Hand-over note: in-line surge protector for network cable

The customer installs network cameras and small control cabinets. Every summer they lose cameras and switch ports to lightning surges that come in on long copper runs. They want a surge protector that plugs into the line: exposed cable into one RJ45 socket, a short patch cord out of the other, and an earth connection to the cabinet's M6 stud, up to 150 mm away. They expect 50,000 a year.

**Line.** 100 Mbit/s, on wires 1, 2, 3 and 6. The cameras have their own power supply, and the other four wires carry nothing. Sockets to IEC 60603-7. The unit may cost the line 0.5 dB at most.

**Surge.** 8 kA in total, 8/20 microseconds, and it must work again afterwards without a visit. After the first microsecond, no two signal wires at the protected socket may be more than 20 V apart.

**Room.** It hangs in the cable or lies in a duct: 95 mm long and 28 mm square at most, leaving out the earth connection. It may hang from a plug's latch, so keep it under 100 g.

**Handling.** Plugs go in with 25 N. People pull on a plugged cable with 40 N, and on the earth connection too.

**Surroundings.** Dry, unheated cabinets, -30 to +70 °C; IP20 is enough. Motor drives share some of the cabinets, so the line must stay screened all the way through the unit.

**Money.** Works cost of 8 euros or less. We make small electrical fittings: there are 10,000 euros for tooling in all, and the assembly bench can spare one hand-soldered joint per unit.

The designer's answer:

**What a surge asks of the circuit**

Two demands pull apart: 8 kA must go to earth, yet the wires may end up only 20 V apart. A gas tube carries the current, but on a steep front it may let about 600 V past before it fires. A clamping diode answers at once, but one small enough for this case carries only a few hundred amps.

So I use both, with a resistor between them in each signal wire. The diode clamps first. Its current drops voltage across the resistor until the tube sees its firing voltage and takes over. With 2.2 ohm, a tube that fires at 90 V and a clamp near 13 V, the most a wire can pass without firing the tube is (90 - 13) / 2.2 = 35 A. Four wires make 140 A, which a 3 kW clamping diode should bear. On a steep front, though, they may pass about 4 x (600 - 13) / 2.2 = 1,070 A for a fraction of a microsecond, until the tubes fire. The diode's data sheet must confirm both before release, or a larger diode is needed.

The tubes are 75 V three-electrode types, one per pair, each rated 10 kA. If one pair takes the whole surge, its tube still has margin. When the current falls the arc goes out, since a 5 V line cannot feed it.

**Four wires, not eight**

Protecting all eight wires would double the tubes, resistors and steering diodes. At 8 euros I protect only the four that work. The spare wires are earthed at IN and left open at OUT, so a surge on them leaves without an arc. The price of this is that the unit suits neither gigabit links nor power over Ethernet, and a passive power injector on the IN side would be shorted. The label and data sheet must say so.

**A case that screens, without a mould**

A moulded plastic case would need plating to screen the line, and a mould for two halves would take most of the 10,000 euros. A zinc casting screens, but it is heavy. The two halves weigh about 37 g in aluminium (86 mm² of section x 160 mm x 2.7 g/cm³). The same section in zinc comes to about 91 g and takes the whole unit from 70 g to about 124 g.

Extruded 6063-T6 aluminium keeps the unit under 100 g and needs no mould; its tooling is still to be costed. A closed tube would be the simplest profile, but the earth lead leaves through the side, and neither its 11 mm ring nor its inside stop passes a 4.2 mm hole. So the case is split at mid-height, and the lead is laid into a notch.

One die serves both halves. Each has a 0.9 mm tongue on one leg and a 1.4 mm groove in the other; turn one half over about its length and tongue meets groove. The walls are 1.2 mm. The halves are sawn to 80 mm, notched, and anodised without masks.

**Which way the board stands**

Both sockets are right-angle types soldered to one board, so nothing inside is wired by hand except the earth lead. Lying flat, the board would have its parts face only 5 mm from the seam. A 2.5 mm² lead is 3.6 mm thick and wants a bend radius of about 7 mm, so it could not turn out through the seam. I stand the board on edge, with its parts facing the lead's hole. The lead then crosses the case to the seam without a tight turn.

The board is 1.6 mm FR4, 79.6 x 22.1 mm, and sits in 2.1 mm guides in the floors of both halves. Because a half may be turned over, each carries guides on both sides and uses one. The tubes lie directly behind the IN socket, to keep the surge's path short.

**The ends carry the plugs**

A plate closes each end, with a 16.1 x 13.5 mm window that leaves 0.15 mm round the socket. The window lies 1.6 mm off centre, to make room for the board and its clipped leads. Both ends take the same plate.

A pulled plug loads the socket's soldered joints and pegs, then the board, whose end bears on the plate beside the window. I size this for 50 N. Taking that strip, 7.35 mm wide and 1.5 mm thick, as a beam on two screws 19 mm apart with all the load in the middle, the stress is (50 x 19 / 4) / (7.35 x 1.5² / 6) = 86 MPa. 5052-H32 yields at about 160 MPa.

The plates are blanked and their windows pierced in a die. The screw holes are drilled, because two of them leave only about 0.9 mm of metal to the window's corners, less than the sheet's thickness. Four ST2.2 x 6.5 tapping screws hold each plate and form their thread in open ports of the profile, so no hole is tapped.

**Keeping the earth lead and the screen**

Solder must not take a tug. A cable tie drawn tight on the lead behind the wall is the stop; its head bears on the thickened seam edges of both halves. With 45 N in the strap and friction of 0.4, it grips with 2π x 0.4 x 45 = 113 N.

The lead is 2.5 mm² copper with a ring for the M6 stud. A 10 kA pulse (about 1,400 A²s) warms it by about 1 K, so heat does not set its size.

The socket shields are soldered to the board's earth. Their spring tabs are pressed in 0.35 mm by the window's edges, which earths the plates; the plates are passivated, not anodised, so the tabs make contact. The screws cut through the anodising and earth the halves.

**Bought parts and order of assembly**

Sockets, tubes, diodes, resistors, screws, tie and ring terminal are bought.

1. Solder diodes, resistors, tubes and sockets by machine, and clip the leads.
2. Solder in the earth lead with its ring, and draw the tie tight.
3. Lay the board in the lower half, with the lead in its notch.
4. Screw the IN plate to the lower half; its window holds the board upright.
5. Put on the upper half, then the OUT plate, and drive the other six screws.
6. Stick on the label.

**Check against the brief**

- Size: met; 85 mm over the socket noses, 25 x 25.1 mm with the label.
- Mass: met; about 70 g with the lead.
- Surge of 8 kA and recovery: to be tested. The tubes are rated for it.
- 20 V between wires: to be tested. I expect about 11 V, after roughly 36 V for the first half microsecond.
- Loss of 0.5 dB: to be tested. The resistors take 20 log(1 + 4.4/200) = 0.19 dB; with the diodes' capacitance I expect about 0.33 dB.
- Plug forces: plate and pegs hold 50 N by calculation (the pegs see 3.3 MPa in shear). The soldered joints, which take load before the pegs touch, are to be tested.
- Tug on the earth lead: to be tested, above all after years at 70 °C. The grip is 113 N when new, and nylon relaxes.
- Reach of 150 mm: met; about 180 mm of lead lies outside the wall once its coil is drawn out.
- -30 to +70 °C: to be tested. The tie is heat-stabilised and the lead's PVC is a 105 °C grade.
- Screening: to be tested. The anodised seam insulates, so the halves join electrically only at the screws.
- Sockets, M6 stud and IP20: met; the sockets' mouths are drawn to IEC 60603-7, the ring's hole is 6.4 mm, and the widest opening, a socket's mouth, is 11.9 mm against the 12.5 mm probe.
- One hand-soldered joint: met, the earth lead.
- Works cost and tooling: not costed; both need quotes at 50,000 a year before release. Four protected wires serve the first; one profile die and one plate for both ends serve the second.

Two weak spots remain. An overloaded clamping diode fails short, which drops the link, and the unit must be exchanged. And at about 1 µH per metre, 0.2 m of lead drops some 250 V while 10 kA rises in 8 µs, so installers should keep the way to earth short.

design.py (build123d, millimetres) builds the pieces and their assembly, and ends with product, the parts list, where each made piece names the folder of its shop programs. Its other words: bodies: what moves as one, the first standing still; joins: how the copies of a body hold; after: joints that move first; flexible: thin and springy; cables: drawn only; order: each copy with the way it comes from, and how far; along: threaded on before the wire is fixed; in_place: wound, tied or threaded where it sits; yearly: how many are made in a year; spec: the ratings, loads, sizes and flows of such a product; harnesses: wires and cables with their ends, holds and runs, cut to length.

FILE: design.py
"""In-line RJ45 surge protector: two extruded halves, two end plates, a board with a jack at each end and an earth lead."""
from math import radians, tan

from build123d import *


# Case: one profile serves both halves
LENGTH, SIDE, CORNER_R = 80, 25, 2.5
HALF = SIDE / 2
WALL, EDGE_R = 1.2, 0.25
TONGUE_W, TONGUE_H, GROOVE_W, GROOVE_H, CHEEK = 0.9, 1.1, 1.4, 1.3, 0.9  # seam
BEAD_W, BEAD_H = GROOVE_W + 2 * CHEEK, 2.9  # thickened edge of each leg
BOSS_R, PORT_D, PORT_MOUTH = 1.8, 1.75, 60  # open ports, in which the screws form their own thread
GUIDE_W, RIB_W, RIB_H = 2.1, 0.9, 1.0  # board guides
LEAD_X, NOTCH_D = -7, 4.2  # the two notches make a hole that the lead passes freely

# End plates, and tapping screws ISO 7050 ST2.2 x 6.5; the IN end is like the OUT end
PLATE_T, PLATE_EDGE_R = 1.5, 0.3
SCREW_PITCH, SCREW_HOLE, COUNTERSINK = 19, 2.6, 4.4  # ISO 15065
SCREW_D, SCREW_L, THREAD_PITCH = 2.2, 6.5, 0.8
HEAD_D, HEAD_RIM = 3.8, 0.3
HEAD_H = HEAD_RIM + (HEAD_D - SCREW_D) / 2
RECESS_D, RECESS_W, RECESS_H = 2.6, 0.6, 1.1
WINDOW_Y, WINDOW_PLAY = -1.6, 0.15
WINDOW_RADII = 0.75, 0.5  # at the shield's folds, and at the jack's base

LABEL_L, LABEL_W, LABEL_T, LABEL_R = 79.5, 20, 0.1, 1.2

# Shielded 8P8C jack; mouth, keyway, latch shoulder and contact pitch to IEC 60603-7
JACK_W, JACK_H, JACK_R, JACK_PROUD, SHIELD_T = 15.8, 13.2, 0.5, 1, 0.2
JACK_L, BACK_GAP = 18.65, 1
MOUTH = [(11.9, 3.3), (6.2, 1.7), (4.1, 0.5)]  # plug room and two keyway steps: width, floor over the base
MOUTH_TOP, MOUTH_RIM = 10.2, 0.25
MOUTH_DEPTH, SHOULDER_DEPTH = 13, 7
FINGER_W, FINGER_L, FINGER_Z, FINGER_IN, RELIEF_R = 2.2, 5.5, 6.5, 0.4, 0.25
POCKET_PLAY = 0.2  # round each finger, in the mouth's wall
TAB_W, TAB_L, TAB_CREST, TAB_RISE = 4, 8, 1, 0.5  # spring tabs inside the window earth the case
CONTACT_PITCH, CONTACT_D = 1.02, 0.45
CONTACT_WAY = [(-14, 1.2), (-1.5, 1.2), (-12.4, -2.5)]
CONTACTS = [(0, (k - 3.5) * CONTACT_PITCH, MOUTH_TOP) for k in range(8)]
PEG_X, PEG_SPAN, PEG_D, PEG_HOLE = -8.13, 11.43, 3.1, 3.25  # from the jack's face
TAIL_X, TAIL_PITCH, TAIL_HOLE, TAIL_L = -14.48, 1.27, 0.9, 3
LEG_X, LEG_SPAN, LEG_W, LEG_HOLE = -5.08, 15.54, 1.2, 1.6  # shield legs
TAILS = [(TAIL_X - k % 2 * 2 * TAIL_PITCH, (k - 3.5) * TAIL_PITCH) for k in range(8)]

BOARD_L, BOARD_W, BOARD_T, LEAD_HOLE = 79.6, 22.1, 1.6, 3
PAD_X = LEAD_X + 4  # the earth pad lies aside from the notch, so the lead reaches it in a slack bend

# Three-electrode gas tubes, 8 x 10
TUBE_D, TUBE_L, TUBE_PITCH, TUBE_Z, ELECTRODE_L, CERAMIC_D = 8, 10, 4.4, 5, 1.2, 7.5
TUBE_X, TUBE_Y, TUBE_LEAD_D, TUBE_HOLE = -17, 4.5, 1, 1.3

# Earth lead, 2.5 mm2, and its insulated ring terminal for an M6 stud, DIN 46237
TIE_W, TIE_T, TIE_BORE, TIE_HEAD, TIE_HEAD_H = 2.5, 1.1, 3.3, 4.5, 3.5  # a tie bites into the lead behind the wall
COIL_AT, COIL_YAW, COIL_R = (-24, 4.5, 10.3), -105, 8.4
COIL_RUNS = [5.5, 4.5, 6.5, 0.5, 5.5]  # advance of each half turn
LEAD_IN, LEAD_OUT = [(-18, 7, 14), (-25, 7.5, 16), (-31, 8, 10.5)], (-29.5, -20, 18.5)
RING_D, RING_HOLE, RING_T, NECK_W, NECK_L, NECK_R = 11, 6.4, 0.8, 3.6, 10, 6
BARREL_D, BARREL_BORE, STRANDS_PROUD = 3.8, 2.2, 0.3
BARREL_L = 5
BARREL_Z = (BARREL_D - RING_T) / 2
SLEEVE_L, SLEEVE_W, SLEEVE_H = 11, 6, 4.8
CRIMPS, CRIMP_L, CRIMP_DEPTH = (3, 8.3), 2.6, 0.2  # over the conductor and over the insulation
DENT_DEPTH = 0.35  # the crimping die flattens the sleeve's narrow sides
RING_AT, RING_YAW, RING_DIP, RING_ROLL = (-41, -46.5, 19), -103, 4, -112

FACE_X = LENGTH / 2 + PLATE_T
JACK_X = FACE_X + JACK_PROUD
BOARD_Y = WINDOW_Y + JACK_H / 2 + BOARD_T  # solder side
WINDOW_W, WINDOW_H = JACK_H + 2 * WINDOW_PLAY, JACK_W + 2 * WINDOW_PLAY
PORTS = [(side * SCREW_PITCH / 2, -SCREW_PITCH / 2) for side in (-1, 1)]
UP, DOWN = (Align.CENTER, Align.MIN), (Align.CENTER, Align.MAX)


def case_section():
    """The extruded channel, seam on the x axis: a tongue on one leg and a groove in the other."""
    seam, floor, guide = HALF - BEAD_W / 2, WALL - HALF, BOARD_Y - BOARD_T / 2
    rib, boss = guide - GUIDE_W / 2 - RIB_W, HALF - SCREW_PITCH / 2 + BOSS_R
    with BuildSketch() as section:
        Rectangle(SIDE, HALF, align=DOWN)
        Rectangle(SIDE - 2 * WALL, HALF - WALL, align=DOWN, mode=Mode.SUBTRACT)
        for side in (-1, 1):
            with Locations((side * HALF, -HALF)):
                RectangleRounded(2 * boss, 2 * boss, BOSS_R)
            with Locations((side * (HALF + rib) / 2, floor)):
                Rectangle(HALF - rib, RIB_H, align=UP)
            with Locations((side * guide, floor)):
                Rectangle(GUIDE_W, RIB_H, align=UP, mode=Mode.SUBTRACT)
        Rectangle(SIDE, HALF, align=DOWN, mode=Mode.INTERSECT)
        with Locations((-seam, 0), (seam, 0)):
            Rectangle(BEAD_W, BEAD_H, align=DOWN)
        with Locations((-seam, 0)):
            Rectangle(TONGUE_W, TONGUE_H, align=UP)
        with Locations((seam, 0)):
            Rectangle(GROOVE_W, GROOVE_H, align=DOWN, mode=Mode.SUBTRACT)
        flare = 2 * BOSS_R * tan(radians(PORT_MOUTH / 2))
        with Locations(Location(PORTS[0], 45), Location(PORTS[1], 135)):
            Circle(PORT_D / 2, mode=Mode.SUBTRACT)
            Polygon((0, 0), (2 * BOSS_R, -flare), (2 * BOSS_R, flare), align=None, mode=Mode.SUBTRACT)
        corners = section.vertices().group_by(Axis.Y)
        fillet([v for row in corners[1:] for v in row], EDGE_R)
        fillet(section.vertices().group_by(Axis.Y)[0], CORNER_R)
    return section.sketch


def case_half(notch_side):
    """A length of the channel, open side up, with the lead's notch in one leg."""
    section = case_section()
    with BuildPart() as half:
        with BuildSketch(Plane.YZ):
            add(section)
        extrude(amount=LENGTH / 2, both=True)
        with BuildSketch(Plane.XZ):
            with Locations((LEAD_X, NOTCH_D / 2)):
                SlotCenterToCenter(NOTCH_D, NOTCH_D, rotation=90)
        extrude(amount=HALF, dir=(0, notch_side, 0), mode=Mode.SUBTRACT)
    return half.part


def make_lower_half():
    return case_half(-1)


def make_upper_half():
    return case_half(1)


def make_end_plate():
    with BuildPart() as plate:
        with BuildSketch():
            RectangleRounded(SIDE, SIDE, CORNER_R)
        extrude(amount=PLATE_T)
        fillet(plate.edges().group_by(Axis.Z)[-1], PLATE_EDGE_R)
        with BuildSketch() as window:
            with Locations((WINDOW_Y, 0)):
                Rectangle(WINDOW_W, WINDOW_H)
            for side, radius in zip((0, -1), WINDOW_RADII):
                fillet(window.vertices().group_by(Axis.X)[side], radius)
        extrude(amount=PLATE_T, mode=Mode.SUBTRACT)
        with Locations((0, 0, PLATE_T)), GridLocations(SCREW_PITCH, SCREW_PITCH, 2, 2):
            CounterSinkHole(SCREW_HOLE / 2, COUNTERSINK / 2, counter_sink_angle=90)
    return plate.part


def make_label():
    with BuildPart() as label:
        with BuildSketch():
            RectangleRounded(LABEL_L, LABEL_W, LABEL_R)
        extrude(amount=LABEL_T)
    return label.part


def make_board():
    """The bare board with the holes for the earth lead, the gas tubes and the jacks."""
    with BuildPart() as board:
        with BuildSketch():
            Rectangle(BOARD_L, BOARD_W)
            with Locations((PAD_X, 0)):
                Circle(LEAD_HOLE / 2, mode=Mode.SUBTRACT)
            with Locations((TUBE_X, 0)), GridLocations(TUBE_PITCH, 2 * TUBE_Y, 3, 2):
                Circle(TUBE_HOLE / 2, mode=Mode.SUBTRACT)
            with PolarLocations(JACK_X, 2):
                with Locations(*TAILS):
                    Circle(TAIL_HOLE / 2, mode=Mode.SUBTRACT)
                for x, span, hole in ((PEG_X, PEG_SPAN, PEG_HOLE), (LEG_X, LEG_SPAN, LEG_HOLE)):
                    with Locations((x, -span / 2), (x, span / 2)):
                        Circle(hole / 2, mode=Mode.SUBTRACT)
        extrude(amount=BOARD_T)
    return board.part


def make_screw():
    """The top of the head lies on z = 0."""
    r, point = SCREW_D / 2, THREAD_PITCH / 2
    with BuildPart() as screw:
        with BuildSketch(Plane.XZ):
            Polygon((0, 0), (0, -SCREW_L), (r - point, -SCREW_L), (r, point - SCREW_L), (r, -HEAD_H),
                    (HEAD_D / 2, -HEAD_RIM), (HEAD_D / 2, 0), align=None)
        revolve()
        for plane in (Plane.XZ, Plane.YZ):
            with BuildSketch(plane):
                Trapezoid(RECESS_D, RECESS_H, 55, rotation=180, align=UP)
            extrude(amount=RECESS_W / 2, both=True, mode=Mode.SUBTRACT)
        with BuildSketch():
            RegularPolygon(RECESS_D / 3, 4)
        extrude(amount=-RECESS_H, taper=15, mode=Mode.SUBTRACT)
    return screw.part


def make_jack_contact():
    """A contact wire: set in the roof of the mouth (z = 0), its free arm sloping down and back."""
    with BuildPart() as contact:
        with BuildSketch(Plane.XZ):
            with BuildLine():
                FilletPolyline(*CONTACT_WAY, radius=CONTACT_D)
                offset(amount=CONTACT_D / 2)
            make_face()
        extrude(amount=CONTACT_D / 2, both=True)
    return contact.part


def make_jack_body():
    """Face toward +x at the origin, base on the board at z = 0, keyway down."""
    contact = make_jack_contact()
    with BuildPart() as body:
        with BuildSketch(Plane.YZ.offset(-SHIELD_T)):
            RectangleRounded(JACK_W - 2 * SHIELD_T, JACK_H - SHIELD_T, JACK_R - SHIELD_T, align=UP)
        extrude(amount=2 * SHIELD_T - JACK_L)
        with BuildSketch(Plane.YZ):
            for width, floor in MOUTH:
                with Locations((0, floor)):
                    Rectangle(width, MOUTH_TOP - floor, align=UP)
        extrude(amount=-MOUTH_DEPTH, mode=Mode.SUBTRACT)
        with BuildSketch(Plane.YZ.offset(-SHOULDER_DEPTH)):  # the plug's latch springs out here
            with Locations((0, MOUTH_TOP)):
                Rectangle(MOUTH[1][0], MOUTH_TOP - MOUTH[2][1], align=DOWN)
        extrude(amount=SHOULDER_DEPTH - MOUTH_DEPTH, mode=Mode.SUBTRACT)
        with BuildSketch(Plane.YZ):  # pockets into which a plug presses the shield's fingers
            with Locations((0, FINGER_Z)):
                Rectangle(MOUTH[0][0] + 2 * (MOUTH_RIM + POCKET_PLAY), FINGER_W + 2 * POCKET_PLAY)
        extrude(amount=-FINGER_L - POCKET_PLAY, mode=Mode.SUBTRACT)
        with Locations(*CONTACTS):
            add(contact, mode=Mode.SUBTRACT)
        with BuildSketch():
            with Locations((PEG_X, -PEG_SPAN / 2), (PEG_X, PEG_SPAN / 2)):
                Circle(PEG_D / 2)
            with Locations(*TAILS):
                Circle(CONTACT_D / 2)
        extrude(amount=-TAIL_L)
    return body.part


def make_jack_shield():
    inner_w, edge = JACK_W - 2 * SHIELD_T, MOUTH[0][0] / 2 + MOUTH_RIM
    with BuildPart() as shield:
        with BuildSketch(Plane.YZ):
            RectangleRounded(JACK_W, JACK_H, JACK_R, align=UP)
        extrude(amount=-JACK_L)
        fillet(shield.edges().group_by(Axis.X)[-1], SHIELD_T)
        with BuildSketch(Plane.YZ.offset(-SHIELD_T)):
            RectangleRounded(inner_w, 2 * (JACK_H - SHIELD_T), JACK_R - SHIELD_T)
        extrude(amount=2 * SHIELD_T - JACK_L, mode=Mode.SUBTRACT)
        with BuildSketch(Plane.YZ.offset(-JACK_L)):  # the back wall stands clear of the tracks
            Rectangle(inner_w, BACK_GAP, align=UP)
        extrude(amount=SHIELD_T, mode=Mode.SUBTRACT)
        with BuildSketch(Plane.YZ):
            for width, floor in MOUTH[:2] + [(MOUTH[2][0], 0)]:
                with Locations((0, floor - MOUTH_RIM)):
                    Rectangle(width + 2 * MOUTH_RIM, MOUTH_TOP - floor + 2 * MOUTH_RIM, align=UP)
            with Locations((0, FINGER_Z)), GridLocations(2 * edge, FINGER_W + 3 * RELIEF_R, 2, 2):
                Circle(RELIEF_R)
        extrude(amount=-SHIELD_T, mode=Mode.SUBTRACT)
        with BuildSketch(Plane.YZ):  # the folded shield is open at its front corners
            with Locations((0, JACK_H / 2)), GridLocations(JACK_W, JACK_H, 2, 2):
                Circle(JACK_R + SHIELD_T / 2)
        extrude(amount=-JACK_PROUD, mode=Mode.SUBTRACT)
        with BuildSketch(Plane.XY.offset(FINGER_Z)):  # spring fingers for a shielded plug
            tip = edge - FINGER_IN
            Polygon((0, edge), (-SHIELD_T, edge), (-FINGER_L, tip), (-FINGER_L, tip - SHIELD_T),
                    (-SHIELD_T, edge - SHIELD_T), align=None)
            mirror(about=Plane.XZ)
        extrude(amount=FINGER_W / 2, both=True)
        with BuildSketch(Plane.XY.offset(FINGER_Z)):
            Polygon((-JACK_PROUD, JACK_W / 2), (-JACK_PROUD - TAB_CREST, JACK_W / 2 + TAB_RISE),
                    (-JACK_PROUD - TAB_L, JACK_W / 2), align=None)
            mirror(about=Plane.XZ)
        extrude(amount=TAB_W / 2, both=True)
        with Locations((LEG_X, 0, (JACK_R - TAIL_L) / 2)), GridLocations(0, JACK_W - SHIELD_T, 1, 2):
            Box(LEG_W, SHIELD_T, TAIL_L + JACK_R)
    return shield.part


def make_gas_tube():
    """Lying along x on its three leads; the middle electrode is earth."""
    with BuildPart() as tube:
        with Locations((0, 0, TUBE_Z)):
            Cylinder(CERAMIC_D / 2, TUBE_L, rotation=(0, 90, 0))
            with GridLocations(TUBE_PITCH, 0, 3, 1):
                Cylinder(TUBE_D / 2, ELECTRODE_L, rotation=(0, 90, 0))
        with BuildSketch(Plane.XY.offset(-TAIL_L)):
            with GridLocations(TUBE_PITCH, 0, 3, 1):
                Circle(TUBE_LEAD_D / 2)
        extrude(amount=TAIL_L + TUBE_Z)
    return tube.part


def make_cable_tie():
    """Drawn tight round the lead, which runs along z; the tail is cut off."""
    with BuildPart() as tie:
        Cylinder(TIE_BORE / 2 + TIE_T, TIE_W)
        with Locations((-(TIE_BORE + TIE_T + TIE_HEAD_H) / 2, 0)):
            Box(TIE_HEAD_H, TIE_HEAD, TIE_HEAD)
        Hole(TIE_BORE / 2)
    return tie.part


def make_ring_terminal():
    """Ring about the origin, barrel toward -x."""
    with BuildPart() as ring:
        with BuildSketch() as tongue:
            Circle(RING_D / 2)
            Rectangle(NECK_L, NECK_W, align=(Align.MAX, Align.CENTER))
            fillet(tongue.vertices().group_by(Axis.X)[1], NECK_R)
            Circle(RING_HOLE / 2, mode=Mode.SUBTRACT)
        extrude(amount=RING_T / 2, both=True)
        with BuildSketch(Plane.YZ.offset(-NECK_L)):
            with Locations((0, BARREL_Z)):
                Circle(BARREL_D / 2)
                Circle(BARREL_BORE / 2, mode=Mode.SUBTRACT)
        extrude(amount=-BARREL_L)
    return ring.part


def make_terminal_sleeve():
    """Pressed oval by the crimp; it runs from the origin toward -x."""
    with BuildPart() as sleeve:
        with BuildSketch(Plane.YZ):
            SlotOverall(SLEEVE_W, SLEEVE_H)
            Circle(BARREL_D / 2, mode=Mode.SUBTRACT)
        extrude(amount=-SLEEVE_L)
        with BuildSketch(*[Plane.YZ.offset(-x) for x in CRIMPS]):
            Circle(SLEEVE_W)
            SlotOverall(SLEEVE_W - CRIMP_DEPTH, SLEEVE_H - 2 * CRIMP_DEPTH, mode=Mode.SUBTRACT)
            with GridLocations(SLEEVE_W, 0, 2, 1):
                Rectangle(2 * DENT_DEPTH, SLEEVE_H)
        extrude(amount=CRIMP_L / 2, both=True, mode=Mode.SUBTRACT)
    return sleeve.part


def lead_way():
    """Points along the dressed lead: out of the notch, round a right-handed coil, into the sleeve."""
    steps = [run / 4 for run in COIL_RUNS for _ in range(4)]
    axis = Pos(COIL_AT) * Rot(Z=COIL_YAW)
    coil = [(axis * Rot(X=45 * k) * Pos(sum(steps[:k]), -COIL_R)).position for k in range(1, len(steps) + 1)]
    way = Spline((-HALF, -LEAD_X, HALF), *LEAD_IN, *coil, LEAD_OUT, SLEEVE_MOUTH.origin,
                 tangents=[(-1, 0, 0), SLEEVE_MOUTH.x_dir], tangent_scalars=[1, 1])
    return [list(way @ (k / 100)) for k in range(1, 101)]


CENTRE = Pos(Z=HALF) * Rot(Z=-90)  # OUT faces -y, the lead leaves toward -x
PLATE_PLACES = [CENTRE * Rot(Y=turn) * Plane.YZ.offset(LENGTH / 2).location for turn in (180, 0)]  # IN, OUT
SCREW_Z = PLATE_T - (COUNTERSINK - HEAD_D) / 2 + HEAD_RIM
SCREW_PLACES = [plate * hole * Pos(Z=SCREW_Z) for plate in PLATE_PLACES for hole in GridLocations(SCREW_PITCH, SCREW_PITCH, 2, 2)]
BOARD_PLACE = CENTRE * Pos(Y=BOARD_Y) * Rot(X=90)
TUBE_PLACES = [BOARD_PLACE * Pos(TUBE_X, side * TUBE_Y, BOARD_T) for side in (1, -1)]
JACK_PLACES = [BOARD_PLACE * Rot(Z=turn) * Pos(JACK_X, 0, BOARD_T) for turn in (180, 0)]
CONTACT_PLACES = [jack * Pos(contact) for jack in JACK_PLACES for contact in CONTACTS]
TIE_PLACE = CENTRE * Pos(LEAD_X, BEAD_W + TIE_HEAD / 2 - HALF) * Rot(X=90)
RING_PLACE = Pos(RING_AT) * Rot(Z=RING_YAW) * Rot(Y=RING_DIP) * Rot(X=RING_ROLL)
SLEEVE_PLACE = RING_PLACE * Pos(-NECK_L, 0, BARREL_Z)
SLEEVE_MOUTH = Plane(SLEEVE_PLACE * Pos(X=-SLEEVE_L))

if __name__ == "__main__":
    end_plate, screw, gas_tube = make_end_plate(), make_screw(), make_gas_tube()
    jack_body, jack_shield, jack_contact = make_jack_body(), make_jack_shield(), make_jack_contact()
    assembly = Compound(children=[
        CENTRE * make_lower_half(),  # Lower half-1
        CENTRE * Rot(X=180) * make_upper_half(),  # Upper half-1
        *[place * end_plate for place in PLATE_PLACES],  # End plate
        *[place * screw for place in SCREW_PLACES],  # Screw
        CENTRE * Pos(Z=HALF) * make_label(),  # Label-1
        BOARD_PLACE * make_board(),  # Board-1
        *[place * gas_tube for place in TUBE_PLACES],  # Gas tube
        *[place * jack_body for place in JACK_PLACES],  # Jack body
        *[place * jack_shield for place in JACK_PLACES],  # Jack shield
        *[place * jack_contact for place in CONTACT_PLACES],  # Jack contact
        TIE_PLACE * make_cable_tie(),  # Cable tie-1
        RING_PLACE * make_ring_terminal(),  # Ring terminal-1
        SLEEVE_PLACE * make_terminal_sleeve(),  # Terminal sleeve-1
    ])

JACK = "RJ45 jack 8P8C, right-angle, latch down, through-hole, shield with panel tabs"
TERMINAL = "insulated ring terminal DIN 46237, M6, 2.5 mm2"
BARREL_BACK, STRAND_TIPS = (list((SLEEVE_PLACE * Pos(X=x)).position) for x in (-BARREL_L, STRANDS_PROUD))
JACK_PARTS = [[f"Jack body-{n + 1}", f"Jack shield-{n + 1}", *[f"Jack contact-{8 * n + k + 1}" for k in range(8)]] for n in range(2)]

product = {
    "name": "Ethernet surge protector",
    "yearly": 50000,
    "pieces": {
        "Lower half": {"folder": "lower_half", "material": "aluminium 6063-T6", "finish": "#e39a35 anodised aluminium"},
        "Upper half": {"folder": "upper_half", "material": "aluminium 6063-T6", "finish": "#e39a35 anodised aluminium"},
        "End plate": {"folder": "end_plate", "material": "aluminium 5052-H32", "finish": "#e4e4e6 aluminium"},
        "Label": {"folder": "label", "material": "polyester film", "finish": "#d0d1d4 plastic"},
        "Board": {"folder": "board", "material": "FR4", "finish": "green plastic"},
        "Screw": {"bought": "countersunk tapping screw ISO 7050 ST2.2 x 6.5 F", "material": "case-hardening steel 16MnCr5", "finish": "nickel",
                  "threads": [{"male": True, "d": SCREW_D, "pitch": -THREAD_PITCH, "from": [0, 0, -HEAD_H], "to": [0, 0, -SCREW_L]}]},
        "Gas tube": {"bought": "gas discharge tube, three electrodes, 8 x 10, 75 V 10 kA", "material": "ceramic Al2O3",
                     "finish": "white ceramic", "grams": 2},
        "Jack body": {"bought": JACK, "material": "PBT-GF30 V0", "finish": "black plastic"},
        # Only the shield's fingers and panel tabs spring, not the whole of it
        "Jack shield": {"bought": JACK, "material": "brass C260", "finish": "nickel", "flexible": True},
        "Jack contact": {"bought": JACK, "material": "phosphor bronze", "finish": "gold"},
        "Cable tie": {"bought": "cable tie 2.5 x 100, heat-stabilised", "material": "PA6", "finish": "white plastic"},
        "Ring terminal": {"bought": TERMINAL, "material": "copper", "finish": "tin"},
        "Terminal sleeve": {"bought": TERMINAL, "material": "PVC", "finish": "#1f55c4 plastic"},
    },
    "bodies": {"frame": []},
    "joins": [*[[f"{part}-{n}", "Board-1", "solder"] for part in ("Gas tube", "Jack body", "Jack shield") for n in (1, 2)],
              ["Label-1", "Upper half-1", "glue"]],
    "harnesses": [{
        "name": "Earth lead", "after": "Ring terminal-1",
        "ends": {"pad": {"board": "Board-1", "ref": "J3", "out": [-1, 0, 0]},
                 "ring": {"on": "Ring terminal-1", "drawn": "Ring terminal-1", "by": "ring M6",
                          "at": BARREL_BACK, "out": list(-SLEEVE_MOUTH.x_dir)}},
        # A pull on the lead ends at the tie, which bears on the inside of both halves
        "holds": {"stop": {"by": "Cable tie-1", "at": list(TIE_PLACE.position), "along": [-1, 0, 0], "after": "Cable tie-1"}},
        "runs": [["pad", 12, "stop"], {"via": ["stop", 188, *lead_way(), "ring"], "dressed": True}],
        "wires": [["PE", "pad.1", "ring.1", "2.5 mm2 green-yellow"]],  # PVC for 105 C
    }],
    "cables": [{"d": BARREL_BORE, "finish": "copper",
                "through": [["frame", end, list(SLEEVE_MOUTH.x_dir)] for end in (BARREL_BACK, STRAND_TIPS)]}],
    "order": [
        {"group": "board", "steps": [
            {"put": ["Board-1"]},
            *[{"put": parts, "from": [-1, 0, 0], "travel": 10} for parts in (["Gas tube-1", "Gas tube-2"], *JACK_PARTS)],
            {"put": ["Ring terminal-1", "Terminal sleeve-1"], "from": [0, -1, 0], "travel": 15},
            {"put": ["Cable tie-1"], "in_place": "tied"}]},
        {"put": ["Lower half-1"]},
        {"put": ["@board"], "from": [0, 0, 1], "travel": 30},
        {"put": ["End plate-1"], "from": [0, 1, 0], "travel": 10},  # its window holds the board upright for the upper half
        {"put": ["Screw-2", "Screw-4"], "from": [0, 1, 0], "travel": 10},
        {"put": ["Upper half-1"], "from": [0, 0, 1], "travel": 20},
        {"put": ["Screw-1", "Screw-3"], "from": [0, 1, 0], "travel": 10},
        {"put": ["End plate-2"], "from": [0, -1, 0], "travel": 10},
        {"put": [f"Screw-{n}" for n in range(5, 9)], "from": [0, -1, 0], "travel": 10},
        {"put": ["Label-1"], "from": [0, 0, 1], "travel": 10},
    ],
    # watts_lost is that of the four series resistors at the rated amps
    # ka is an 8/20 microsecond pulse shared by the four wires, not a short-circuit current
    "spec": {"volts": 5, "amps": 0.3, "ka": 10, "watts_lost": 0.8, "ip": 20, "celsius": [-40, 80],
             "size": [None, None, SIDE], "grams": 70,
             "loads": [{"on": "Jack body-1", "newtons": 30, "way": [0, -1, 0]},  # a plug pushed in
                       {"on": "Jack body-2", "newtons": 50, "way": [0, -1, 0]},  # a latched plug pulled
                       {"on": "Cable tie-1", "newtons": 50, "way": [-1, 0, 0]}],  # a tug on the lead
             "mates": [["Ring terminal-1", "lug M6"], ["Jack body-1", "RJ45"], ["Jack body-2", "RJ45"]]},
}
